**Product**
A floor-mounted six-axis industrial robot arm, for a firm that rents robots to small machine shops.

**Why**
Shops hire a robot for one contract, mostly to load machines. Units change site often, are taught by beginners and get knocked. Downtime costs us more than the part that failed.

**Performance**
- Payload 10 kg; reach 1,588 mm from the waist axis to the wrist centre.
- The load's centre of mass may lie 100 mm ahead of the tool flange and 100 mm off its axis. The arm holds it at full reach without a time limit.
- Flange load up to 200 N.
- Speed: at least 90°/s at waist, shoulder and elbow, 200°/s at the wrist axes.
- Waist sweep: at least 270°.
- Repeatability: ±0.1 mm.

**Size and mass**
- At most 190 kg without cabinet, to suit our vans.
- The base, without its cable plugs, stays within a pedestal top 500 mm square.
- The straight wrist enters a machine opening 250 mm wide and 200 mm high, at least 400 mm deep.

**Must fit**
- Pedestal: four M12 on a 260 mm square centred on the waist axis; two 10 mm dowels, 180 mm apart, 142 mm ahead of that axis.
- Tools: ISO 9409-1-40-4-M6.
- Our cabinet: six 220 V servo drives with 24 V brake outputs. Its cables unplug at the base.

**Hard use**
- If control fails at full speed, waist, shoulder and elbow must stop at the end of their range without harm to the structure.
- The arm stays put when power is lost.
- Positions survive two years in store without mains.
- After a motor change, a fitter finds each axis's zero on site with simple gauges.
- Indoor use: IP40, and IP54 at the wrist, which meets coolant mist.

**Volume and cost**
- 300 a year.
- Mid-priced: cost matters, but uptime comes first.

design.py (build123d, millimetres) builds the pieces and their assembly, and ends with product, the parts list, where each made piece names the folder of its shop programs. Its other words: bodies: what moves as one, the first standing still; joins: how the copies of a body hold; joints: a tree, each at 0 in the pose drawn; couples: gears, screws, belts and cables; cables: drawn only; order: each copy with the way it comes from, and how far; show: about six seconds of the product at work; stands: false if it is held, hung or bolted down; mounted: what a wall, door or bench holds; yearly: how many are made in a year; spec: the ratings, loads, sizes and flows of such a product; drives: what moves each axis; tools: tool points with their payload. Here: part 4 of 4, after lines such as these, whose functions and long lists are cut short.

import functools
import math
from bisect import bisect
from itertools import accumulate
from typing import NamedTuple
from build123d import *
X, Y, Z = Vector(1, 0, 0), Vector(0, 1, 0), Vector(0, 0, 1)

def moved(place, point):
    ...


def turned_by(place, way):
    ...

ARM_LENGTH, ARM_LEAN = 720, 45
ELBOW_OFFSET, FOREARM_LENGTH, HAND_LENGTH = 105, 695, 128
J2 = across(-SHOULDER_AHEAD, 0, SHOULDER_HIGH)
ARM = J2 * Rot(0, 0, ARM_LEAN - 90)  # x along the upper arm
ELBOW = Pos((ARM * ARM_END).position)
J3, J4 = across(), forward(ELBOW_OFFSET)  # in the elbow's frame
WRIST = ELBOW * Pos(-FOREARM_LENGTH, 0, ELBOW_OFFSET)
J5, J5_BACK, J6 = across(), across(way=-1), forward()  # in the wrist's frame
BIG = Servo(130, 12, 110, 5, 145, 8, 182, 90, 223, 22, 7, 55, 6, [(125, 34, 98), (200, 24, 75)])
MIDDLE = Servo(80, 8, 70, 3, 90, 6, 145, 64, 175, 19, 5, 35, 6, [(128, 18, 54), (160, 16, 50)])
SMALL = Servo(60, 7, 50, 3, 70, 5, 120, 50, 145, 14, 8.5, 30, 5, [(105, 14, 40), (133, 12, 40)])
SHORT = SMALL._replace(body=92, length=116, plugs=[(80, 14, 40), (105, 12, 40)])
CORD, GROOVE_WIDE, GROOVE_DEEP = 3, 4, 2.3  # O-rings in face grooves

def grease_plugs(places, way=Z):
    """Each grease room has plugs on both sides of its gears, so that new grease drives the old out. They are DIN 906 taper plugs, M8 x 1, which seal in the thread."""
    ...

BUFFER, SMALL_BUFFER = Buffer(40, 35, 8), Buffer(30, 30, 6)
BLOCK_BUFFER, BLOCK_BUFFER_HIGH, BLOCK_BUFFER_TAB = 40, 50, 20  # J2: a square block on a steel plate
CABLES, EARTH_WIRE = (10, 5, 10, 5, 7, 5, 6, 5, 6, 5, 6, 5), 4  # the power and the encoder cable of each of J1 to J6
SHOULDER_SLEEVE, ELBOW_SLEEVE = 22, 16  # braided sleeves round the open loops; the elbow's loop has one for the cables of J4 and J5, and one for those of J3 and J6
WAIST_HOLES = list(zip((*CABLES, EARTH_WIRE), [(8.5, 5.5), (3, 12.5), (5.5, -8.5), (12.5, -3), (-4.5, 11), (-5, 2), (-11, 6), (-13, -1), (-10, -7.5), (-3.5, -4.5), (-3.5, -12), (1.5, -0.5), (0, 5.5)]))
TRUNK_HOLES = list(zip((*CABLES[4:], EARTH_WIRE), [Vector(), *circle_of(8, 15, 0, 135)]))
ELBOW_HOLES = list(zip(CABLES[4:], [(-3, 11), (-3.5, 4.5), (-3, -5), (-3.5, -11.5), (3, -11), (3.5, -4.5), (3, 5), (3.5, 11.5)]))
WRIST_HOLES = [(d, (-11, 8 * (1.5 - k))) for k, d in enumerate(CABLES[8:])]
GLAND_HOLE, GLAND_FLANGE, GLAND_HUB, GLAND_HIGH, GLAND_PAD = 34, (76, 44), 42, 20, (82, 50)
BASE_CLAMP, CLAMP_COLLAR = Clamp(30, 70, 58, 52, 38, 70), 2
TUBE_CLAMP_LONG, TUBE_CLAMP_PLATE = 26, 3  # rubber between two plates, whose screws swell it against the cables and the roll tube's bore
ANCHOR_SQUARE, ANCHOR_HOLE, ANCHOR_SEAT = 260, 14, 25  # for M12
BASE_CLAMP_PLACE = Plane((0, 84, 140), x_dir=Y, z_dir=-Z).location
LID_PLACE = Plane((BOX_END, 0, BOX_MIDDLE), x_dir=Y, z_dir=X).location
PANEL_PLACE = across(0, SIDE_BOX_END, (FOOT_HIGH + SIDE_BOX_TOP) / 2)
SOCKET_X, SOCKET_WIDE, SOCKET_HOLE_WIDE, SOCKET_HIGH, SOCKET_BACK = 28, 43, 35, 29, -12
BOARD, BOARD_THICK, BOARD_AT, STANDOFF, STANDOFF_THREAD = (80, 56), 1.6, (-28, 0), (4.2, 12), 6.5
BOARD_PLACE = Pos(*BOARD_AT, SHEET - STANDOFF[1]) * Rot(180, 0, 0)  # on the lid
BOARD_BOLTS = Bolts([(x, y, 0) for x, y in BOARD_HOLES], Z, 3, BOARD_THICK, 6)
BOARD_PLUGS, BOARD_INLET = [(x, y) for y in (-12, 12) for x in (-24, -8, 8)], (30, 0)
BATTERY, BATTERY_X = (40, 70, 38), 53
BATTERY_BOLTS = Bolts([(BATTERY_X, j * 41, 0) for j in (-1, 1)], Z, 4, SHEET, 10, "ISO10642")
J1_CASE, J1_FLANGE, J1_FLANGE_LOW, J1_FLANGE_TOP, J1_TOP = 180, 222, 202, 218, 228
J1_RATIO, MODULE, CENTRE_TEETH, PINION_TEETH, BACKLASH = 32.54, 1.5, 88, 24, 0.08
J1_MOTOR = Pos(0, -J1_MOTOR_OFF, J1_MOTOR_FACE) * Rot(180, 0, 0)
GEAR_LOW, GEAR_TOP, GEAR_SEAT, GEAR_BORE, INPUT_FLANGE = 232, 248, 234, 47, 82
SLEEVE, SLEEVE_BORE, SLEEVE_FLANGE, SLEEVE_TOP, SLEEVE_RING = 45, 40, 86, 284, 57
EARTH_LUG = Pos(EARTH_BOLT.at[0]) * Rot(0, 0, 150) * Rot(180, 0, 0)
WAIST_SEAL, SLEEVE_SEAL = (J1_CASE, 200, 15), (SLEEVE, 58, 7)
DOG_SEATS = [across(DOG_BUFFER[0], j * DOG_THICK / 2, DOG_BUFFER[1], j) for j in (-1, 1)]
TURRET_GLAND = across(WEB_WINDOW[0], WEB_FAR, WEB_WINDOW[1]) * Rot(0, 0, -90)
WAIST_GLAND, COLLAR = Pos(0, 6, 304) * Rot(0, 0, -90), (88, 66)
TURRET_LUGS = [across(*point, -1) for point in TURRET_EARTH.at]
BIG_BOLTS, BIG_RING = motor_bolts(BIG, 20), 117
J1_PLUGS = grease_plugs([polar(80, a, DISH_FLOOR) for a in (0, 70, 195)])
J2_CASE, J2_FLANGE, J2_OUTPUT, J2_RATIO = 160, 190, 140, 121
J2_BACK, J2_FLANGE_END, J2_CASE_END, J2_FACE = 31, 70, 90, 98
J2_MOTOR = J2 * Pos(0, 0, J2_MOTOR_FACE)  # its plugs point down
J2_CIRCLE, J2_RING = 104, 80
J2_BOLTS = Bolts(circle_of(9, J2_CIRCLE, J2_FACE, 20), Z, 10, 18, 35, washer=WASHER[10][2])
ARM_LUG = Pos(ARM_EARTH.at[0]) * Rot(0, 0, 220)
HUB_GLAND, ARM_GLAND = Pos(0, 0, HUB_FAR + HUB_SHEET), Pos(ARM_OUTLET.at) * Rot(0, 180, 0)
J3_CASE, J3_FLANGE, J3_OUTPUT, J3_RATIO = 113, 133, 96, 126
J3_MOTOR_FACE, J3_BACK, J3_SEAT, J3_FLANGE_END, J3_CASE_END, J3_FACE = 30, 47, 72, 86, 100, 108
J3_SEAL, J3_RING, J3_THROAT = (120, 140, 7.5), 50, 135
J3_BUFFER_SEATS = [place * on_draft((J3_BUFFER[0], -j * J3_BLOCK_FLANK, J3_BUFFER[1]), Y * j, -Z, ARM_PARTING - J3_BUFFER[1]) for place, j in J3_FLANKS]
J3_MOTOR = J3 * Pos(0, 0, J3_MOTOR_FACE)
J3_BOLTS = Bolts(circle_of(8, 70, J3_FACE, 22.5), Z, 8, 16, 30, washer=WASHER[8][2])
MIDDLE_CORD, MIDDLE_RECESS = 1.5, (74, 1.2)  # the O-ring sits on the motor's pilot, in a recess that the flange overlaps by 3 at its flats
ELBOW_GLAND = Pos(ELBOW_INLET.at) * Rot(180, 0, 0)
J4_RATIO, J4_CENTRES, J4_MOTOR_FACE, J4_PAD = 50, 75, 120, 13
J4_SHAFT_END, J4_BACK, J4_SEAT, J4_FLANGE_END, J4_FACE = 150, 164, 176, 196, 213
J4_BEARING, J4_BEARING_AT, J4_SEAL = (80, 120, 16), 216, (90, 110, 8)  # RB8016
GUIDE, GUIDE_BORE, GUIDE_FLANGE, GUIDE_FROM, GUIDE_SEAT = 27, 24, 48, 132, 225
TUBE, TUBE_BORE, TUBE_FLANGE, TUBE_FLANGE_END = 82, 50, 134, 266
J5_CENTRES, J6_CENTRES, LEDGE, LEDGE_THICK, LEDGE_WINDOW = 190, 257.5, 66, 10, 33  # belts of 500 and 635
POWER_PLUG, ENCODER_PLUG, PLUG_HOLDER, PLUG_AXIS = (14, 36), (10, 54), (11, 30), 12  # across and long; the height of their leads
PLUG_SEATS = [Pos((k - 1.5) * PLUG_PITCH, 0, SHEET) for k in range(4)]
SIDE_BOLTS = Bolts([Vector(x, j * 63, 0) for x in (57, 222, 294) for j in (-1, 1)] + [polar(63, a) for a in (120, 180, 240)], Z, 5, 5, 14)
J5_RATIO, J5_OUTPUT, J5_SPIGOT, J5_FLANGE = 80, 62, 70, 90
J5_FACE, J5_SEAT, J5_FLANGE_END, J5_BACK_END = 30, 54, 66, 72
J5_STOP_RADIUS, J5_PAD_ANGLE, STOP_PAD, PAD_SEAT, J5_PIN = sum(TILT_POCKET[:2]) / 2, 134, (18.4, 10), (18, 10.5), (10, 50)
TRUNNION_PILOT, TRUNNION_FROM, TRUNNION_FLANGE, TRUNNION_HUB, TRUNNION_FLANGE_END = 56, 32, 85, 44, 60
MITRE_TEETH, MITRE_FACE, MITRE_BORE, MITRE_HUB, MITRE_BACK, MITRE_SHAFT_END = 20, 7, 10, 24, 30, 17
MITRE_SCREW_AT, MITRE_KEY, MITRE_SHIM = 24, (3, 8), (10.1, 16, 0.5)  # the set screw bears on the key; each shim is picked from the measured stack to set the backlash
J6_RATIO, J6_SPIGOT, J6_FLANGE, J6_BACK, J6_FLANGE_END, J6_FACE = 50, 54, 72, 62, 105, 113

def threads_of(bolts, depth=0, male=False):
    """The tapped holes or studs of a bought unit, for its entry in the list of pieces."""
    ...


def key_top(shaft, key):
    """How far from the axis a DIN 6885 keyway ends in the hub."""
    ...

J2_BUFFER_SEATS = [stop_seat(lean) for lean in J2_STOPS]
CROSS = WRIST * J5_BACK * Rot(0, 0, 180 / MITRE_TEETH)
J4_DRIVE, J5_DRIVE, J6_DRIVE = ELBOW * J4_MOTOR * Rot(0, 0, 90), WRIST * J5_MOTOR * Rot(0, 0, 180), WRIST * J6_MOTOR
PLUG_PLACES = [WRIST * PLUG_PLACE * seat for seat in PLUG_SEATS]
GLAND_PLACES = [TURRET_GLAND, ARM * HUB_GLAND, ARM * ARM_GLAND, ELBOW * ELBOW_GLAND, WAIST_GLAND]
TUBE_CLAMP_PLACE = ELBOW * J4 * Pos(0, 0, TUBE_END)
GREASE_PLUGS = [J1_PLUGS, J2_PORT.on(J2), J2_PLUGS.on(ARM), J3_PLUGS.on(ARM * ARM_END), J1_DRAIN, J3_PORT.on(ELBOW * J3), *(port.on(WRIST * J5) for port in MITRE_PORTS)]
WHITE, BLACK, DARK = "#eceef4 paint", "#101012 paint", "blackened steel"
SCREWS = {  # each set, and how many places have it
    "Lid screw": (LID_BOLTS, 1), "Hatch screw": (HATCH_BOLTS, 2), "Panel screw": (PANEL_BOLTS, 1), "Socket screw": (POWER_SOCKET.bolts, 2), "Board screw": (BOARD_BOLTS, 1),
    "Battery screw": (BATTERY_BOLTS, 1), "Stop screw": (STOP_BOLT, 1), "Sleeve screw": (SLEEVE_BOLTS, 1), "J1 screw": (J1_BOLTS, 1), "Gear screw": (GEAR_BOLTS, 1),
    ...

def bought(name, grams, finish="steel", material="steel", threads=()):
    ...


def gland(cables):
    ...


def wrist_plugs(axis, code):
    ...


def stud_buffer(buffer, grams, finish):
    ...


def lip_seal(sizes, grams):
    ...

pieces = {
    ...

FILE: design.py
    "Waist seal": lip_seal(WAIST_SEAL, 110), "Sleeve seal": lip_seal(SLEEVE_SEAL, 10), "J3 seal": lip_seal(J3_SEAL, 60), "J4 seal": lip_seal(J4_SEAL, 35),
    **{f"{name} O-ring": {"bought": f"ORING {bore}x{CORD}", "material": "rubber NBR"}
       for name, bore in (("Motor", BIG_RING), ("Sleeve", SLEEVE_RING), ("J2 output", J2_RING), ("J3 output", J3_RING))},
    "J3 O-ring": {"bought": f"ORING {MIDDLE.pilot}x{MIDDLE_CORD}", "material": "rubber NBR"},
    "J2 dowel": {"bought": "ISO2338 8x16"}, "J3 dowel": {"bought": "ISO2338 6x16"}, "Wrist dowel": {"bought": "ISO2338 6x12"},
    "Waist dowel": {"bought": "ISO2338 8x16"}, "Tube dowel": {"bought": "ISO2338 5x8"}, "J6 dowel": {"bought": "ISO2338 5x8"},
    "Base dowel": bought("hardened dowel pin ISO 8734 8 m6 x 16", 6), "J5 stop pin": bought("hardened dowel pin ISO 8734 {} m6 x {}".format(*J5_PIN), 31),
    "J2 washer": {"bought": "ISO7089 M10"}, "J3 washer": {"bought": "ISO7089 M8"},  # hardness 300 HV
    "Shim ring": bought("shim ring DIN 988 15 x 21 x 1", 1), "Mitre shim": bought("shim ring DIN 988 10 x 16 x 0.5", 0.5),
    "Standoff": bought(f"self-clinching blind standoff M3 x {STANDOFF[1]}", 1, WHITE, threads=threads_of(BOARD_BOLTS._replace(at=[(0, 0, STANDOFF[1])]), STANDOFF_THREAD)),
    "Stop buffer": stud_buffer(BUFFER, 75, "black plastic"), "J3 buffer": stud_buffer(SMALL_BUFFER, 37, "#eceef4 plastic"),
    "J2 buffer": bought(f"polyurethane block buffer {BLOCK_BUFFER} square, {BLOCK_BUFFER_HIGH} high, 90 Shore A, on a steel foot plate with two holes", 170, "#101012 plastic", "TPU"),
    "Grease plug": bought("taper screw plug DIN 906 M8x1, hexagon socket, coated with thread sealant", 2, DARK, threads=threads_of(grease_plugs([(0, 0, 0)]), J1_PLUGS.length, male=True)),
    "Waist gland": gland(len(WAIST_HOLES)), "Shoulder gland": gland(9), "Elbow gland": gland(8),
    "Base clamp": bought(f"two-part cable clamp DIN 3015 with slit rubber insert for {len(WAIST_HOLES)} cables and steel cover plate", 155, "black plastic", "PA6-GF30"),
    "Tube clamp": bought(f"split press seal and cable clamp for {len(WRIST_HOLES)} cables, with pressure plates and screws, for a {TUBE_BORE} hole", 95, "black rubber", "rubber NBR"),
    **wrist_plugs("J5", "A"), **wrist_plugs("J6", "B"),
    "Earth lug": bought("crimp ring terminal M5, 2.5 mm2", 2, material="copper"),
    "Key": bought("parallel key DIN 6885 A 5 x 5 x 16", 3), "Mitre key": bought("parallel key DIN 6885 A 3 x 3 x 8", 0.5),
    "Mitre gear": bought("hardened mitre gear, module 1.5, 20 teeth, bore 10 with keyway", 60, threads=[{"male": False, "d": 4, "pitch": 0.7, "from": (MITRE_HUB / 2, 0, MITRE_SCREW_AT), "to": (key_top(MITRE_BORE, MITRE_KEY[0]), 0, MITRE_SCREW_AT)}]),
    **{f"{axis} belt": bought(f"toothed belt HTD {length}-5M-9", round(length / 25), "black rubber", "rubber CR") for axis, length in (("J4", 285), ("J5", 500), ("J6", 635))},
    "Power socket": bought("heavy connector, keyed, bulkhead housing 16B, modular: 6 contacts 690 V 40 A, 8 contacts 400 V 16 A, 12 contacts 250 V 10 A and PE", 290, "grey paint", "aluminium"),
    "Signal socket": bought("heavy connector, keyed, bulkhead housing 10B, 42 gilt crimp contacts and shield, 250 V 10 A", 190, "grey paint", "aluminium"),
    "Battery": bought("encoder backup battery, primary ER34615 3.6 V 19 Ah in a screw-on holder with fuse, lead and keyed plug", 140, "black plastic", "ABS", threads_of(BATTERY_BOLTS, 9)),
}


def each(name, first=1, count=0):
    """The copies of a piece; of a set of screws, all of them."""
    count = count or (len(SCREWS[name][0].at) * SCREWS[name][1] if name in SCREWS else 1)
    return [f"{name}-{k}" for k in range(first, first + count)]


def named(*names):
    return [copy for name in names for copy in ([name] if name.startswith("@") or name.rpartition("-")[2].isdigit() else each(name))]


def put(*names, way=None, travel=0):
    return {"put": named(*names), **({"from": tuple(way), "travel": travel} if way else {})}


def aside(name, *steps):
    return {"group": name, "steps": list(steps)}


def pulley_set(k):
    return [f"Pulley-{k}", f"Pulley disc-{k - 1}" if k > 1 else "Pulley washer-1", f"Pulley screw-{k}"]


def motor_mount(k):
    return [f"Motor plate-{k}", *each("Small motor screw", 4 * k - 3, 4), *each("Motor plate screw", 4 * k - 3, 4)]


def fit_pulley(k, way):
    return [put(copy, way=way, travel=40) for copy in pulley_set(k)]


def motor_drive(axis, k, way, parts):
    """A motor on its plate, with so many parts of its pulley set."""
    return aside(f"{axis} drive", put(f"{axis} motor", f"{axis} rotor"), put(f"Motor plate-{k}", way=way, travel=40), put(*each("Small motor screw", 4 * k - 3, 4), way=-way, travel=160), *fit_pulley(k, way)[:parts])


def wrist_drive(axis, k, way):
    """A wrist motor goes in shaft last; its belt is slipped over both pulleys before their discs go on, and is tensioned in the plate's slots."""
    return [motor_drive(axis, k, way, 1), put(f"@{axis} drive", way=way, travel=220), put(*each("Motor plate screw", 4 * k - 3, 4), way=way, travel=200),
            put(f"{axis} belt", way=way, travel=30), *fit_pulley(k, way)[1:], *fit_pulley(k + 2, way)[1:]]


def fit_gland(k, name):
    way = turned_by(GLAND_PLACES[k], Z)
    return [put(name, way=way, travel=30), put(*each("Gland screw", 2 * k + 1, 2), way=way, travel=40)]


def fit_plug(k):
    return put(f"Grease plug-{k}", way=[plugs.way for plugs in GREASE_PLUGS for _ in plugs.at][k - 1], travel=70)


def fit_buffers(name, seats):
    return [put(f"{name}-{k}", way=turned_by(seat, Z), travel=30) for k, seat in enumerate(seats, 1)]


def unit(axis, *parts):
    return [f"{axis} reducer {part}" for part in parts or ("case", "output", "input")]


def dowelled(axis, way, *steps):
    """A reducer takes its dowel on the bench, with its output held on the anvil."""
    return aside(f"{axis} gear", put(*unit(axis, "output", "case", "input")), put(f"{axis} dowel", way=way, travel=20), *steps)


J2_WASHERS, J3_WASHERS = each("J2 washer", 1, len(J2_BOLTS.at)), each("J3 washer", 1, len(J3_BOLTS.at))
WRIST_PLUGS = [f"{axis} {kind} plug" for axis in ("J5", "J6") for kind in ("power", "encoder")]
bodies = {
    "base": named("Base"),
    "turret": named("Turret", "Waist ring", "Waist screw", "J1 reducer case", "Gear bearing outer", "Sleeve seal", *each("Stop buffer", 1, 2), "Waist dowel", "Motor O-ring-1", "Motor O-ring-2",
                    "J1 motor", "J2 motor", "Big motor screw", "J2 reducer case", "J2 case screw", *each("Grease plug", 1, 4),
                    "Shoulder gland-1", *each("Gland screw", 1, 2), "Waist gland", *each("Gland screw", 9, 2), *each("J2 buffer", 1, 2), "J2 buffer screw",
                    *each("Earth lug", 3, 2), *each("Earth screw", 3, 2)),
    "centre gear": named("Centre gear", "J1 reducer input", "Gear screw", "Gear bearing inner"),
    "J1 rotor": named("J1 rotor", "Pinion", "Pinion screw"),
    "J2 rotor": named("J2 rotor", "J2 reducer input", "J2 input screw"),
    "upper arm": named("Upper arm", "J2 reducer output", "J2 dowel", "J2 screw", "Hub cover", "End cover", "Hub cover screw", "Arm cover screw", "J3 reducer output", "J3 dowel", "J3 screw",
                       "Shoulder gland-2", "Elbow gland-1", *each("Gland screw", 3, 4), "Seal ring", *each("J3 buffer", 1, 2),
                       *each("Grease plug", 5, 2), *J2_WASHERS, *J3_WASHERS, "J2 output O-ring", "J3 output O-ring", "Earth lug-2", "Earth screw-2"),
    "elbow": named("Elbow housing", "Elbow gland-2", *each("Gland screw", 7, 2), "Grease plug-8", "Belt cover", "Belt cover screw",
                   "J3 reducer case", "J3 case screw", "J3 seal", "J3 O-ring", "J3 motor", "J3 motor screw", "J3 cover", "J3 cover screw", "J4 cover", "J4 cover screw",
                   "Oval plate", "Oval screw", "J4 motor", *motor_mount(1), "J4 belt", "J4 reducer case", "J4 case screw", "Nose bearing outer", "Nose ring", "Nose screw", "J4 seal"),
    "J3 rotor": named("J3 rotor", "J3 reducer input", "J3 input screw"),
    "J4 rotor": named("J4 rotor", *pulley_set(1)),
    "J4 input": named("J4 reducer input", "J4 pulley", "J4 pulley screw"),
    "forearm": named("Roll tube", "J4 reducer output", "J4 spacer", "Nose bearing inner", "Adapter", "J4 screw", "Guide tube", "Tube screw", "Wrist plate", "Tube end screw", "Fork", "Wrist screw", "Wrist dowel-1", "Wrist dowel-2",
                     "Side cover-1", "Side cover-2", "Side screw", "J5 motor", "J6 motor", *motor_mount(2), *motor_mount(3), "J5 belt", "J6 belt", "J5 reducer case", "J5 case screw", "Tilt bearing outer",
                     "Guide screw", "Side gasket-1", "Side gasket-2", *each("Tube dowel", 1, 2), "J5 stop pin", "Plug plate", "Plug plate screw", *WRIST_PLUGS, "Plug screw", "Tube clamp"),
    "J5 rotor": named("J5 rotor", *pulley_set(2)),
    "J5 input": named("J5 reducer input", *pulley_set(4)),
    "J6 rotor": named("J6 rotor", *pulley_set(3)),
    "tilt body": named("Tilt body", "J5 reducer output", "J5 screw", "Trunnion", "Trunnion screw", "Tilt bearing inner", *each("Cross bearing outer", 1, 2), "J6 reducer case", "J6 case screw",
                       *each("Stop pad", 1, 2), *each("Grease plug", 9, 2)),
    "cross shaft": named("Cross shaft", "Key", "Bearing spacer", "Shim ring", *each("Cross bearing inner", 1, 2), "Mitre gear-1", "Mitre key", "Mitre shim-1", "Mitre screw-1", *pulley_set(5)),
    "J6 input": named("J6 reducer input", "Mitre gear-2", "Mitre key-2", "Mitre shim-2", "Mitre screw-2"),
    "tool flange": named("Tool flange", "J6 reducer output", "J6 screw", "J6 dowel"),
}


def hinge(name, on, moves, place, axis, sweep=None):
    return {"name": name, "type": "hinge", "on": on, "moves": moves, "at": tuple(place.position), "axis": tuple(axis), **({"range": sweep} if sweep else {})}


# The ranges are the controller's limits, from the pose as drawn. The buffers lie beyond each end: by 1 at J1, 2 at J2, 3 at J3 and 4 at J5. J4 and J6 have none.
joints = [
    hinge("J1", "base", "turret", Pos(0, 0, J1_FLANGE_LOW), Z, [-155, 155]),
    hinge("J2", "turret", "upper arm", J2 * Pos(0, 0, J2_FLANGE_END), Y, [-140 - ARM_LEAN, 65 - ARM_LEAN]),
    hinge("J3", "upper arm", "elbow", ELBOW * Pos(0, J3_FLANGE_END, 0), Y, [-75 + ARM_LEAN, 110 + ARM_LEAN]),
    hinge("J4", "elbow", "forearm", ELBOW * J4 * Pos(0, 0, J4_FLANGE_END), -X, [-170, 170]),
    hinge("J5", "forearm", "tilt body", WRIST, Y, [-115, 115]),
    hinge("J6", "tilt body", "tool flange", WRIST * J6 * Pos(0, 0, J6_FLANGE_END), -X, [-360, 360]),
    hinge("centre gear", "turret", "centre gear", Pos(0, 0, GEAR_LOW), Z),
    hinge("J1 rotor", "turret", "J1 rotor", J1_MOTOR, Z),
    hinge("J2 rotor", "turret", "J2 rotor", J2_MOTOR, Y),
    hinge("J3 rotor", "elbow", "J3 rotor", ELBOW * J3_MOTOR, Y),
    hinge("J4 input", "elbow", "J4 input", ELBOW * J4 * Pos(0, 0, J4_SEAT), -X),
    hinge("J4 rotor", "elbow", "J4 rotor", J4_DRIVE, -X),
    hinge("J5 input", "forearm", "J5 input", WRIST * Pos(0, J5_FLANGE_END, 0), Y),
    hinge("J5 rotor", "forearm", "J5 rotor", J5_DRIVE, Y),
    hinge("J6 input", "tilt body", "J6 input", WRIST * J6 * Pos(0, 0, J6_BACK), -X),
    hinge("cross shaft", "tilt body", "cross shaft", CROSS * Pos(0, 0, TRUNNION_FLANGE_END), -Y),
    hinge("J6 rotor", "forearm", "J6 rotor", J6_DRIVE, -Y),
]


def geared(follows, drive, ratio, a, b, **more):
    return {"follows": follows, "drive": drive, **({"ratio": ratio} if ratio else {}), "between": named(a, b), **more}


couples = [
    geared("centre gear", "J1", -J1_RATIO, "J1 reducer input", "J1 reducer carrier", unit=True),
    geared("J1 rotor", "centre gear", -CENTRE_TEETH / PINION_TEETH, "Pinion", "Centre gear"),
    geared("J2 rotor", "J2", J2_RATIO, "J2 reducer input", "J2 reducer output", unit=True),
    geared("J3 rotor", "J3", -J3_RATIO, "J3 reducer input", "J3 reducer output", unit=True),
    geared("J4 input", "J4", -J4_RATIO, "J4 reducer input", "J4 reducer output", unit=True),
    geared("J4 rotor", "J4 input", None, "Pulley-1", "J4 pulley", belt="J4 belt-1"),
    geared("J5 input", "J5", -J5_RATIO, "J5 reducer input", "J5 reducer output", unit=True),
    geared("J5 rotor", "J5 input", None, "Pulley-2", "Pulley-4", belt="J5 belt-1"),
    geared("J6 input", "J6", -J6_RATIO, "J6 reducer input", "J6 reducer output", unit=True),
    geared("cross shaft", "J6 input", -1, "Mitre gear-1", "Mitre gear-2"),
    geared("J6 rotor", "cross shaft", None, "Pulley-3", "Pulley-5", belt="J6 belt-1"),  # it also turns once with each turn of J5
]

# Rated and peak torques: the lesser of the reducer's rating and the motor's torque x ratio x 0.8 (cycloidal) or 0.7 (strain wave).
# Speeding up in 0.35 s at full reach, J2 tilts the J1 bearings with 1,350 N m of their 1,764; its peak comes only in an emergency stop, for which they allow twice that.
drives = [{"joint": axis, "by": named(f"{axis} motor", f"{axis} rotor"), "rated": rated, "peak": peak, "speed": speed, "brake": True, **({"with": "J5"} if axis == "J6" else {})}
          for axis, rated, peak, speed in (("J1", 490, 1225, 110), ("J2", 745, 1960, 140), ("J3", 240, 612, 134), ("J4", 51, 127, 273), ("J5", 35, 96, 240), ("J6", 17, 39, 375))]

joins = [[*named(a, b), "press"] for a, b in [
    *[(copy, "Box lid") for copy in each("Standoff", 1, 4)], ("Base dowel", "J1 reducer carrier"), ("Stop pin", "Stop bracket"), ("Waist seal", "Base"),
    ("Sleeve seal", "Turret"), ("Gear bearing inner", "Centre gear"), ("Waist dowel", "Waist ring"), ("J2 dowel", "J2 reducer output"), ("J3 dowel", "J3 reducer output"),
    ("Seal ring", "Upper arm"), ("J3 seal", "Elbow housing"), ("J4 seal", "Nose ring"), ("Tube dowel-1", "Adapter"), ("Tube dowel-2", "Roll tube"),
    ("Wrist dowel-1", "Fork"), ("Wrist dowel-2", "Fork"), ("J5 stop pin", "Fork"), ("Stop pad-1", "Tilt body"), ("Stop pad-2", "Tilt body"),
    ("Tilt bearing inner", "Trunnion"), ("Key", "Cross shaft"), ("Mitre key-1", "Cross shaft"), ("Mitre key-2", "J6 reducer input"), ("J6 dowel", "J6 reducer output"),
    *[(f"Cross bearing {ring}-{k}", seat) for k in (1, 2) for ring, seat in (("outer", "Trunnion"), ("inner", "Cross shaft"))]]]
joins.append([*named("Tube clamp", "Roll tube"), "clamp"])
joins += [[*named(bush, "Cable sleeve"), "snap"] for bush in each("Sleeve bush", 1, 2)]

# The harness is threaded through the joints and the hub cover, and the split glands and clamps are closed round it; here they go in alone
order = [
    put("Base"), put("Waist seal", way=Z, travel=60), fit_plug(7),
    aside("stop", put("Stop bracket"), put("Stop pin", way=Z, travel=80)), put("@stop", way=Z, travel=70), put("Stop screw", way=Z, travel=100),
    aside("waist", put(*unit("J1", "case", "carrier", "input")), put("Base dowel", way=-Z, travel=20), put("Centre gear", way=Z, travel=30), put("Gear screw", way=Z, travel=50),
          put("Gear bearing inner", "Gear bearing outer", way=Z, travel=30), put("Waist ring", way=Z, travel=100), put("Waist dowel", way=Z, travel=30),
          aside("turret", put("Turret"), put("Sleeve seal", way=-Z, travel=80), *fit_buffers("Stop buffer", DOG_SEATS), fit_plug(4), *fit_buffers("J2 buffer", J2_BUFFER_SEATS),
                *[put(*each("J2 buffer screw", 2 * k + 1, 2), way=turned_by(seat, Z), travel=70) for k, seat in enumerate(J2_BUFFER_SEATS)], *fit_gland(0, "Shoulder gland-1"),
                put(*each("Earth lug", 3, 2), way=-Y, travel=190), put(*each("Earth screw", 3, 2), way=-Y, travel=200)),
          put("@turret", way=Z, travel=80), put("Waist screw", way=-Z, travel=130)),
    put("@waist", way=Z, travel=110), put("J1 screw", way=-Z, travel=200), put("Sleeve O-ring", way=-Z, travel=160),
    aside("sleeve", put("Cable sleeve"), put("Sleeve bush-1", way=-Z, travel=20), put("Sleeve bush-2", way=Z, travel=20)), put("@sleeve", way=-Z, travel=310),
    put("Sleeve screw", "Base clamp", "Earth lug-1", way=-Z, travel=180), put("Earth screw-1", "Base clamp screw", way=-Z, travel=180),
    *fit_gland(4, "Waist gland"), put("Motor O-ring-1", *each("Grease plug", 1, 3), way=Z, travel=70),
    aside("J1 drive", put("J1 motor", "J1 rotor"), put("Pinion", way=-Z, travel=70), put("Pinion screw", way=-Z, travel=60)),
    put("@J1 drive", way=Z, travel=400), put(*each("Big motor screw", 1, 4), way=Z, travel=320),
    dowelled("J2", Y), put("@J2 gear", way=Y, travel=160), put("J2 case screw", way=Y, travel=140), put("Motor O-ring-2", way=-Y, travel=40),
    put("J2 motor", "J2 rotor", way=-Y, travel=270), put(*each("Big motor screw", 5, 4), way=-Y, travel=270), put("J2 input screw", way=Y, travel=120),
    aside("arm", put("Upper arm"), put("Seal ring", "J2 output O-ring", "J3 output O-ring", way=-Y, travel=70), *fit_gland(2, "Elbow gland-1"), *fit_buffers("J3 buffer", [ARM * seat for seat in J3_BUFFER_SEATS])),
    put("@arm", way=Y, travel=120), put(*J2_WASHERS, "Earth lug-2", way=Y, travel=80), put("J2 screw", "Earth screw-2", way=Y, travel=110),
    aside("elbow", put("Elbow housing"), *fit_gland(3, "Elbow gland-2"), fit_plug(8), dowelled("J3", Y), put("@J3 gear", way=Y, travel=100), put("J3 case screw", way=Y, travel=80), put("J3 seal", way=Y, travel=30),
          put("J3 O-ring", way=-Y, travel=120), put("J3 motor", "J3 rotor", way=-Y, travel=160), put("J3 motor screw", way=-Y, travel=210), put("J3 input screw", way=Y, travel=80),
          aside("J4 gear", put(*unit("J4")), put("J4 pulley", way=X, travel=20), put("J4 pulley screw", way=X, travel=30)),
          put("@J4 gear", way=-X, travel=120), put("J4 case screw", way=-X, travel=90), {"put": ["J4 belt-1"], "path": [[25, 0, 0], [0, 0, 19], [170, 0, 0]]},
          motor_drive("J4", 1, -X, 3), put("@J4 drive", way=X, travel=220), put(*each("Motor plate screw", 1, 4), way=X, travel=200),
          put("Belt cover", way=Y, travel=60), put("Belt cover screw", way=Y, travel=70),
          put("J4 spacer", way=-X, travel=40), put("Nose bearing inner", "Nose bearing outer", way=-X, travel=40), aside("nose", put("Nose ring"), put("J4 seal", way=-X, travel=20)), put("@nose", way=-X, travel=30),
          put("Nose screw", way=-X, travel=30), aside("adapter", put("Adapter"), put("Tube dowel-1", way=-X, travel=20)), put("@adapter", way=-X, travel=50),
          put("J4 screw", way=-X, travel=70), put("Guide tube", way=-X, travel=140), put("Guide screw", way=-X, travel=50)),
    put("@elbow", way=-Y, travel=380), put(*J3_WASHERS, way=Y, travel=70), put("J3 screw", *each("Grease plug", 5, 2), way=Y, travel=100),
    aside("roll tube", put("Roll tube"), put("Tube dowel-2", way=-X, travel=20)), put("@roll tube", way=-X, travel=30),
    put("Tube screw", "Tube clamp", way=-X, travel=150), put("Wrist plate", way=-X, travel=30), put("Tube end screw", way=-X, travel=40),
    aside("wrist", put("Fork"), put("Wrist dowel-1", "Wrist dowel-2", way=X, travel=20),
          aside("tilt", put("Tilt body"), put("Stop pad-1", "Stop pad-2", way=Y, travel=20), fit_plug(9), fit_plug(10)), put("@tilt", way=-X, travel=170),
          put(*unit("J5"), "J5 stop pin", way=Y, travel=70), put("J5 case screw", way=Y, travel=70), put("J5 screw", way=-Y, travel=140),
          aside("trunnion", put("Trunnion"), put("Tilt bearing inner", "Tilt bearing outer", way=Y, travel=40), put("Cross bearing inner-1", "Cross bearing outer-1", way=Y, travel=20),
                aside("cross shaft", put("Cross shaft"), put("Mitre shim-1", way=Y, travel=20), put("Mitre key", way=turned_by(CROSS, X), travel=20),
                      put("Mitre gear-1", way=Y, travel=30), put("Mitre screw-1", way=turned_by(CROSS, X), travel=20)),
                put("@cross shaft", way=Y, travel=80), put("Bearing spacer", way=-Y, travel=70), put("Cross bearing inner-2", "Cross bearing outer-2", way=-Y, travel=50),
                put("Shim ring", way=-Y, travel=40), put("Key", way=turned_by(CROSS, X), travel=50), *fit_pulley(5, -Y)[:1]),
          put("@trunnion", way=-Y, travel=90), put("Trunnion screw", way=-Y, travel=90),
          dowelled("J6", -X, put("Mitre shim-2", way=X, travel=20), put("Mitre key-2", way=Z, travel=40), put("Mitre gear-2", way=X, travel=30), put("Mitre screw-2", way=Z, travel=40)),
          put("@J6 gear", way=-X, travel=100), put("J6 case screw", way=-X, travel=50), put("Tool flange", way=-X, travel=20), put("J6 screw", way=-X, travel=30),
          *fit_pulley(4, Y)[:1], *wrist_drive("J5", 2, Y), *wrist_drive("J6", 3, -Y),
          aside("plugs", put("Plug plate"), put(*WRIST_PLUGS, way=Y, travel=20), put("Plug screw", way=-Y, travel=20)), put("@plugs", way=Y, travel=40), put("Plug plate screw", way=Y, travel=50)),
    put("@wrist", way=-X, travel=60),
    {"put": each("Wrist screw", 1, 5), "path": [[30, 0, 0], [0, -200, 0]]}, {"put": each("Wrist screw", 6, 3), "path": [[30, 0, 0], [0, 200, 0]]},
    put("Side gasket-1", way=-Y, travel=60), put("Side gasket-2", way=Y, travel=60), put("Side cover-1", way=-Y, travel=60), put("Side cover-2", way=Y, travel=60),
    put(*each("Side screw", 1, len(SIDE_BOLTS.at)), way=-Y, travel=50), put(*each("Side screw", len(SIDE_BOLTS.at) + 1, len(SIDE_BOLTS.at)), way=Y, travel=50),
    put("J3 cover", "Oval plate", way=-Y, travel=180), put("J3 cover screw", "Oval screw", way=-Y, travel=140), put("J4 cover", way=X, travel=80), put("J4 cover screw", way=X, travel=80),
    aside("hub cover", put("Hub cover"), *fit_gland(1, "Shoulder gland-2")), put("@hub cover", "End cover", way=Y, travel=50), put("Hub cover screw", "Arm cover screw", way=Y, travel=50),
    aside("sockets", put("Socket panel"), put("Power socket", "Signal socket", way=Y, travel=30), put("Socket screw", way=Y, travel=50)),
    put("@sockets", way=Y, travel=50), put("Panel screw", way=Y, travel=50),
    aside("lid", put("Box lid"), put(*each("Standoff", 1, 4), way=X, travel=20), put("Battery board", "Battery", way=-X, travel=40), put("Board screw", way=-X, travel=40), put("Battery screw", way=X, travel=20)),
    put("@lid", way=X, travel=60), put("Lid screw", way=X, travel=30),
    put("Hatch-1", way=-Y, travel=80), put("Hatch-2", way=Y, travel=80), put(*each("Hatch screw", 1, 4), way=-Y, travel=80), put(*each("Hatch screw", 5, 4), way=Y, travel=80),
]

# ---------------------------------------------------------------- cables
# Rails, all but the encoder backup from the cabinet, through the two keyed sockets on the base:
#   motor power, 3 x 220 V from one drive an axis, with PE: J1 6 A (18 A peak) and J2 7.5 A (22 A) on 40 A contacts and 1.5 mm2; J3 3 A (9 A) on 0.75 mm2 and
#     J4 2.8 A (8 A) on 0.5 mm2, both on 16 A contacts; J5 and J6 1.6 A (5 A) on 10 A contacts and 0.5 mm2. Power socket, the axis's sheathed and shielded
#     power cable, the motor's power plug; at J5 and J6 a coded plug in the wrist, which carries the screen on, and the motor's flying lead.
#     The cabinet fuses each drive, and the drive limits its motor's current and heat.
#   brakes, 24 V 3.2 A, one brake output a drive, on six 10 A contacts and two 16 A returns: two further cores in each power cable.
#   encoders, 5 V 0.15 A each and an RS-485 pair to the drive's feedback input: signal socket, the axis's encoder cable, the motor's encoder plug;
#     at J5 and J6 a coded, screened plug of another make than the power plugs, and the motor's flying lead.
#   encoder backup, 3.6 V 0.6 mA: battery, battery board, one lead an axis to the signal socket, a pair in each encoder cable.
#   earth: PE of the power socket, a 2.5 mm2 wire each to the earth screws of base and turret, and from the turret to the upper arm; elbow and fork by their motors' PE cores.
# All cables are of torsion grade (360 degrees a metre), laid untwisted at the middle of each range, and gripped only at the ends of these free lengths:
#   J1, 155 each way in 0.8 m, from the base clamp round a slack loop and up the sleeve to the waist gland; J2, 103 each way in 0.6 m between its glands;
#   J3, a loop of 0.6 m in two sleeves that bends between its glands, at a radius of 56 or more (eight times its thickest cable) over the whole range;
#   J4, 170 each way in 0.6 m, from the elbow's gland round a slack bow to the clamp at the end of the roll tube.
# The stop buttons on cabinet and pendant cut the drives' torque in two channels and drop the brake supply.
BEND = 3.4  # the radius of a single cable's bends, in diameters
RISER_BEND, SHOULDER_BEND, ELBOW_BEND, TRUNK_BEND = 48, 90, 66, 28  # those of the bundles
INWARD = Rot(0, 180, 0)  # through a gland from its hub


class Bundle(NamedTuple):
    """Cables that run together: frames along their way, z ahead, and their twist in degrees a mm."""
    frames: list
    twist: float

    def strand(self, at, body):
        """The cable at that place in the bundle."""
        ahead = (Z + Z.cross(Vector(at)) * math.radians(self.twist)).normalized()
        return [(body, moved(frame, at), turned_by(frame, ahead)) for frame in self.frames]


def laid(corners, radius):
    """Points and directions of a way that runs straight from corner to corner, and takes each in an arc."""
    corners = [Vector(corner) for corner in corners]
    runs = [(b - a).normalized() for a, b in zip(corners, corners[1:])]
    way = [(corners[0], runs[0])]
    for corner, before, after in zip(corners[1:], runs, runs[1:]):
        angle, inward = math.radians(before.get_angle(after)), before.cross(after).cross(before).normalized()
        centre, steps = corner + (inward - before * math.tan(angle / 2)) * radius, math.ceil(math.degrees(angle) / 23)
        for turn in (angle * k / steps for k in range(steps + 1)):
            way.append((centre + (before * math.sin(turn) - inward * math.cos(turn)) * radius, before * math.cos(turn) + inward * math.sin(turn)))
    return way + [(corners[-1], runs[-1])]


def bundle(start, out, corners, back, end, radius):
    """The bundle from one frame to another. Its first corner lies "out" ahead of the start and its last "back" from the end; its twist is spread evenly."""
    way = laid([start.position, moved(start, Z * out), *corners, moved(end, -Z * back), end.position], radius)
    sides, runs = [turned_by(start, X)], [0]
    for (here, before), (there, after) in zip(way, way[1:]):
        sides.append(sides[-1] - (before + after) * sides[-1].dot(after) / (1 + before.dot(after)))
        runs.append(runs[-1] + (there - here).length)
    twist = -math.degrees(math.atan2(sides[-1].dot(turned_by(end, Y)), sides[-1].dot(turned_by(end, X)))) / runs[-1]
    return Bundle([Plane(at, side, ahead).location * Rot(0, 0, twist * run) for (at, ahead), side, run in zip(way, sides, runs)], twist)


def single(d, body, *corners):
    return [(body, at, ahead) for at, ahead in laid(corners, BEND * d)]


def within(place, *points):
    return [moved(place, point) for point in points]


def straight(place, at, *heights):
    """Points on a line along the z of a frame."""
    return within(place, *[Vector(at) + Z * z for z in heights])


def cable(d, finish, *legs):
    points = [point for leg in legs for point in leg]
    apart = points[:1] + [b for a, b in zip(points, points[1:]) if (b[1] - a[1]).length > 1.5]
    return {"d": d, "finish": finish, "through": [[body, [round(v, 3) for v in at], [round(v, 4) for v in ahead]] for body, at, ahead in apart]}


MOUTH, CLAMP_END, IN_CLAMP = Pos(0, 0, GLAND_HIGH), BASE_CLAMP.wide / 2 + CLAMP_COLLAR, BASE_CLAMP_PLACE * BASE_CLAMP.insert
BARREL_WINDOW = ELBOW * Pos(-60, 0, 55) * Rot(0, 0, 180)
RISER = bundle(IN_CLAMP * Pos(0, 0, CLAMP_END), 44, [(-98, 10, 95), (-80, -92, 58), (45, -105, 40), (128, -45, 40), (97, 45, 38), (0, 0, 36), (0, 2.5, SLEEVE_TOP - 3)], 7, WAIST_GLAND, RISER_BEND)
SHOULDER_LOOP = bundle(TURRET_GLAND * MOUTH, 51, [(-88, 174, 365), (-198, 258, 214), (-280, 352, 432)], 41, ARM * HUB_GLAND * MOUTH * INWARD, SHOULDER_BEND)
IN_ARM = bundle(ARM * HUB_GLAND * INWARD, 37, [], 37, ARM * ARM_GLAND, TRUNK_BEND)
ELBOW_LOOP = bundle(ARM * ARM_GLAND * MOUTH, 35, within(ELBOW, (-195, -60, -20), (-110, -150, -25), (-60, -70, -220)), 35, ELBOW * ELBOW_GLAND * MOUTH * INWARD, ELBOW_BEND)
IN_BARREL = bundle(ELBOW * ELBOW_GLAND * INWARD, 24, [], 100, BARREL_WINDOW, TRUNK_BEND)
J4_BOW = bundle(BARREL_WINDOW, 28, within(ELBOW, (-4, 26, 130), (-74, 56, 132)), 116, ELBOW * J4 * Pos(0, 0, GUIDE_SEAT), TRUNK_BEND)
CONTACT_ROWS = (-17, -28, -6)


def over_shoulder(at):
    return SHOULDER_LOOP.strand(at, "turret")[:-2] + SHOULDER_LOOP.strand(at, "upper arm")[-1:]


def over_elbow(at):
    return ELBOW_LOOP.strand(at, "upper arm")[:4] + ELBOW_LOOP.strand(at, "elbow")[4:]


def to_turret(n, contact):
    """From the back of a socket through the base clamp, the sleeve and the waist gland."""
    d, at = WAIST_HOLES[n]
    fan = single(d, "base", *straight(PANEL_PLACE, contact, SOCKET_BACK, SOCKET_BACK - 14), *straight(IN_CLAMP, at, -CLAMP_END - 14, -CLAMP_END))
    return fan + RISER.strand(at, "base")[:-5] + RISER.strand(at, "turret")[-5:]


def to_big_motor(n):
    """From the waist gland between the two motors, to the side of a plug."""
    (d, at), (far, size, reach), (high, x, y) = WAIST_HOLES[n], BIG.plugs[n % 2], ((58, -80, -8), (42, -68, -12), (73, -95, -10), (85, -92, -14))[n]
    motor, side = ((J1_MOTOR, -1), (J2_MOTOR, 1))[n // 2]
    rise, plug = straight(WAIST_GLAND, at, GLAND_HIGH, high), moved(motor, (side * size / 2, reach - 0.35 * size, -far))
    return single(d, "turret", *rise, (x, y, rise[1].Z), (x, plug.Y, plug.Z), plug)


def to_arm(n):
    """From the waist gland through the web and round the shoulder's loop."""
    d, at = TRUNK_HOLES[n - 4]
    top, window = moved(WAIST_GLAND * MOUTH, WAIST_HOLES[n][1]), straight(TURRET_GLAND, at, -8, 0)
    return single(d, "turret", top, (top.X, top.Y, window[0].Z), *window) + over_shoulder(at)


def to_elbow(n):
    """Along the arm, where the bundle parts in two, and round the elbow's loop."""
    at, half = ELBOW_HOLES[n - 4][1], len(IN_ARM.frames) // 2
    return IN_ARM.strand(TRUNK_HOLES[n - 4][1], "upper arm")[:half] + IN_ARM.strand(at, "upper arm")[half:] + over_elbow(at)


def up_barrel(n):
    """From the elbow's gland round the J3 motor, to close up into one bundle again."""
    return IN_BARREL.strand(ELBOW_HOLES[n - 4][1], "elbow")[:-1] + IN_BARREL.strand(TRUNK_HOLES[n - 4][1], "elbow")[-1:]


def to_j3_motor(n):
    """Along the underside of the motor; the encoder's cable passes beside the power plug."""
    (d, at), (far, size, reach) = ELBOW_HOLES[n - 4], MIDDLE.plugs[n % 2]
    beside = [(24, reach + 4, 42 - far)] * (n % 2)
    return single(d, "elbow", *straight(IN_BARREL.frames[0], at, 0, 36), *within(ELBOW * J3_MOTOR, *beside, (4 * (n % 2), reach - 5, size / 2 - far)))


def to_j4_motor(n):
    (d, at), (far, size, reach) = TRUNK_HOLES[n - 4], SMALL.plugs[n % 2]
    ends = within(J4_DRIVE, *([(0, reach + 20, -far), (0, reach, -far)] if n % 2 else [(0, reach - 4, size / 2 - far)]))
    start = moved(BARREL_WINDOW, at)
    return up_barrel(n) + single(d, "elbow", start, (start.X, start.Y, ends[0].Z), *ends)


def plug_end(k, way, run):
    """Into the lower (1) or upper (-1) end of a plug in the wrist, from so far off its middle."""
    return within(PLUG_PLACES[k], (0, way * run, PLUG_AXIS), (0, way * (POWER_PLUG, ENCODER_PLUG)[k % 2][1] / 2, PLUG_AXIS))


def to_wrist(n):
    """Through J4 and the tube clamp, under the J6 motor and up through the lower notch."""
    at, (d, passage) = TRUNK_HOLES[n - 4][1], WRIST_HOLES[n - 8]
    under = within(WRIST, (J6_CENTRES + 22, passage[1] + 2, -46), (J6_CENTRES + PLUG_SEATS[n - 8].position.X, passage[1] + 34, -48))
    return (up_barrel(n) + J4_BOW.strand(at, "elbow")
            + single(d, "forearm", *straight(TUBE_CLAMP_PLACE, passage, -TUBE_CLAMP_LONG, 10), *under, *plug_end(n - 8, 1, 48)))


def flying_lead(k):
    """From a wrist motor's outlet over the motors and through the upper notch."""
    behind, _, reach = SHORT.plugs[k % 2]
    over, run = (([(238, -10, 50)], 48), ([(242, -35, 50)], 48), ([], 56), ([(277, 45, 46)], 54))[k]
    return single(CABLES[8 + k], "forearm", moved((J5_DRIVE, J6_DRIVE)[k // 2], (0, reach, -behind)), *within(WRIST, *over), *plug_end(k, -1, run))


cables = []
for n, d in enumerate(CABLES):
    axis, signal = divmod(n, 2)
    finish, contact = ("black rubber", "dark grey plastic")[signal], ((2 * signal - 1) * (SOCKET_X - 11 * (axis < 3)), CONTACT_ROWS[axis % 3])
    onward = [to_big_motor] if axis < 2 else [to_arm, to_elbow, {2: to_j3_motor, 3: to_j4_motor}.get(axis, to_wrist)]
    cables.append(cable(d, finish, to_turret(n, contact), *(leg(n) for leg in onward)))
    if axis > 3:
        cables.append(cable(d, finish, flying_lead(n - 8)))
ON_BOARD, BATTERY_LEAD = LID_PLACE * BOARD_PLACE, 1.6
for pole, finish in ((-1.25, "red plastic"), (1.25, "black plastic")):
    cables.append(cable(BATTERY_LEAD, finish, single(BATTERY_LEAD, "base", *straight(LID_PLACE, (BATTERY_X, 2 * pole), -BATTERY[2], -BATTERY[2] - 8),
                                                     *straight(ON_BOARD, (BOARD_INLET[0] + pole, BOARD_INLET[1]), BATTERY[2], BOARD_THICK))))
    for row, (x, y) in enumerate(BOARD_PLUGS):
        cables.append(cable(BATTERY_LEAD, finish, single(BATTERY_LEAD, "base", *straight(ON_BOARD, (x + pole, y), BOARD_THICK, 20), (85, 30 + 3 * row, 70 + pole),
                                                         *straight(PANEL_PLACE, (SOCKET_X + 4.5 * (row - 2.5), 22 + pole), SOCKET_BACK - 30, SOCKET_BACK))))
cables.append(cable(EARTH_WIRE, "green plastic", single(EARTH_WIRE, "base", *straight(PANEL_PLACE, (-SOCKET_X - 5, -37), SOCKET_BACK, SOCKET_BACK - 12), (-48, 95, 122),
                                                        *within(EARTH_LUG, (44, -10, 22), (26, 0, 8), (14, 0, 3)))))
FROM_LUG, EARTH_AT = [(14, 0, 3), (22, 0, 3), (50, 0, 29)], TRUNK_HOLES[-1][1]
cables.append(cable(EARTH_WIRE, "green plastic", to_turret(len(CABLES), (-SOCKET_X + 5, -37)),
                    single(EARTH_WIRE, "turret", *straight(WAIST_GLAND * MOUTH, WAIST_HOLES[-1][1], 0, 17), *within(TURRET_LUGS[0], *FROM_LUG[::-1]))))
cables.append(cable(EARTH_WIRE, "green plastic", single(EARTH_WIRE, "turret", *within(TURRET_LUGS[1], *FROM_LUG), *straight(TURRET_GLAND, EARTH_AT, -40, 0)), over_shoulder(EARTH_AT),
                    single(EARTH_WIRE, "upper arm", *straight(IN_ARM.frames[0], EARTH_AT, 0, 50), moved(ARM * ARM_LUG, (14, 0, 4.5)))))
cables.append(cable(SHOULDER_SLEEVE, "grey plastic", over_shoulder(Vector())))
cables += [cable(ELBOW_SLEEVE, "grey plastic", over_elbow(Y * j * ELBOW_SLEEVE / 2)) for j in (-1, 1)]

TOOL_POINT = tuple((WRIST * J6 * Pos(0, 0, HAND_LENGTH)).position)
product = {
    "name": "Six-axis industrial robot arm, 10 kg, 1588 mm reach",
    "yearly": 300,
    "pieces": pieces, "bodies": bodies, "joins": joins, "joints": joints, "couples": couples, "drives": drives, "order": order, "cables": cables,
    "tools": [{"on": "Tool flange-1", "at": TOOL_POINT, "payload_kg": 10}],
    "stands": False, "mounted": ["Base-1"],
    "show": [
        {"move": {"J1": -55, "J2": -70, "J3": 45, "J5": -65}, "seconds": 1.3},
        {"move": {"J2": -95, "J3": 50, "J5": -45, "J6": 90}, "seconds": 0.7},
        {"move": {"J2": -50, "J3": 60, "J5": -20}, "seconds": 0.7},
        {"move": {"J1": 100, "J4": 170, "J5": 40, "J6": -270}, "seconds": 1.6},
        {"move": {"J2": -105, "J3": 85, "J5": 70}, "seconds": 0.8},
        {"move": {"J1": 0, "J2": 0, "J3": 0, "J4": 0, "J5": 0, "J6": 0}, "seconds": 1.4},
    ],
    "spec": {
        "grams": 165000,
        "volts": 220, "ip": 40,  # the wrist is IP54
        "loads": [{"on": "Tool flange-1", "newtons": 200, "way": [0, 0, -1], "at": TOOL_POINT}],  # the payload at twice its weight
        "mates": [["Tool flange-1", "PCD 40"], ["Base-1", f"holes {ANCHOR_SQUARE}"]],
    },
}
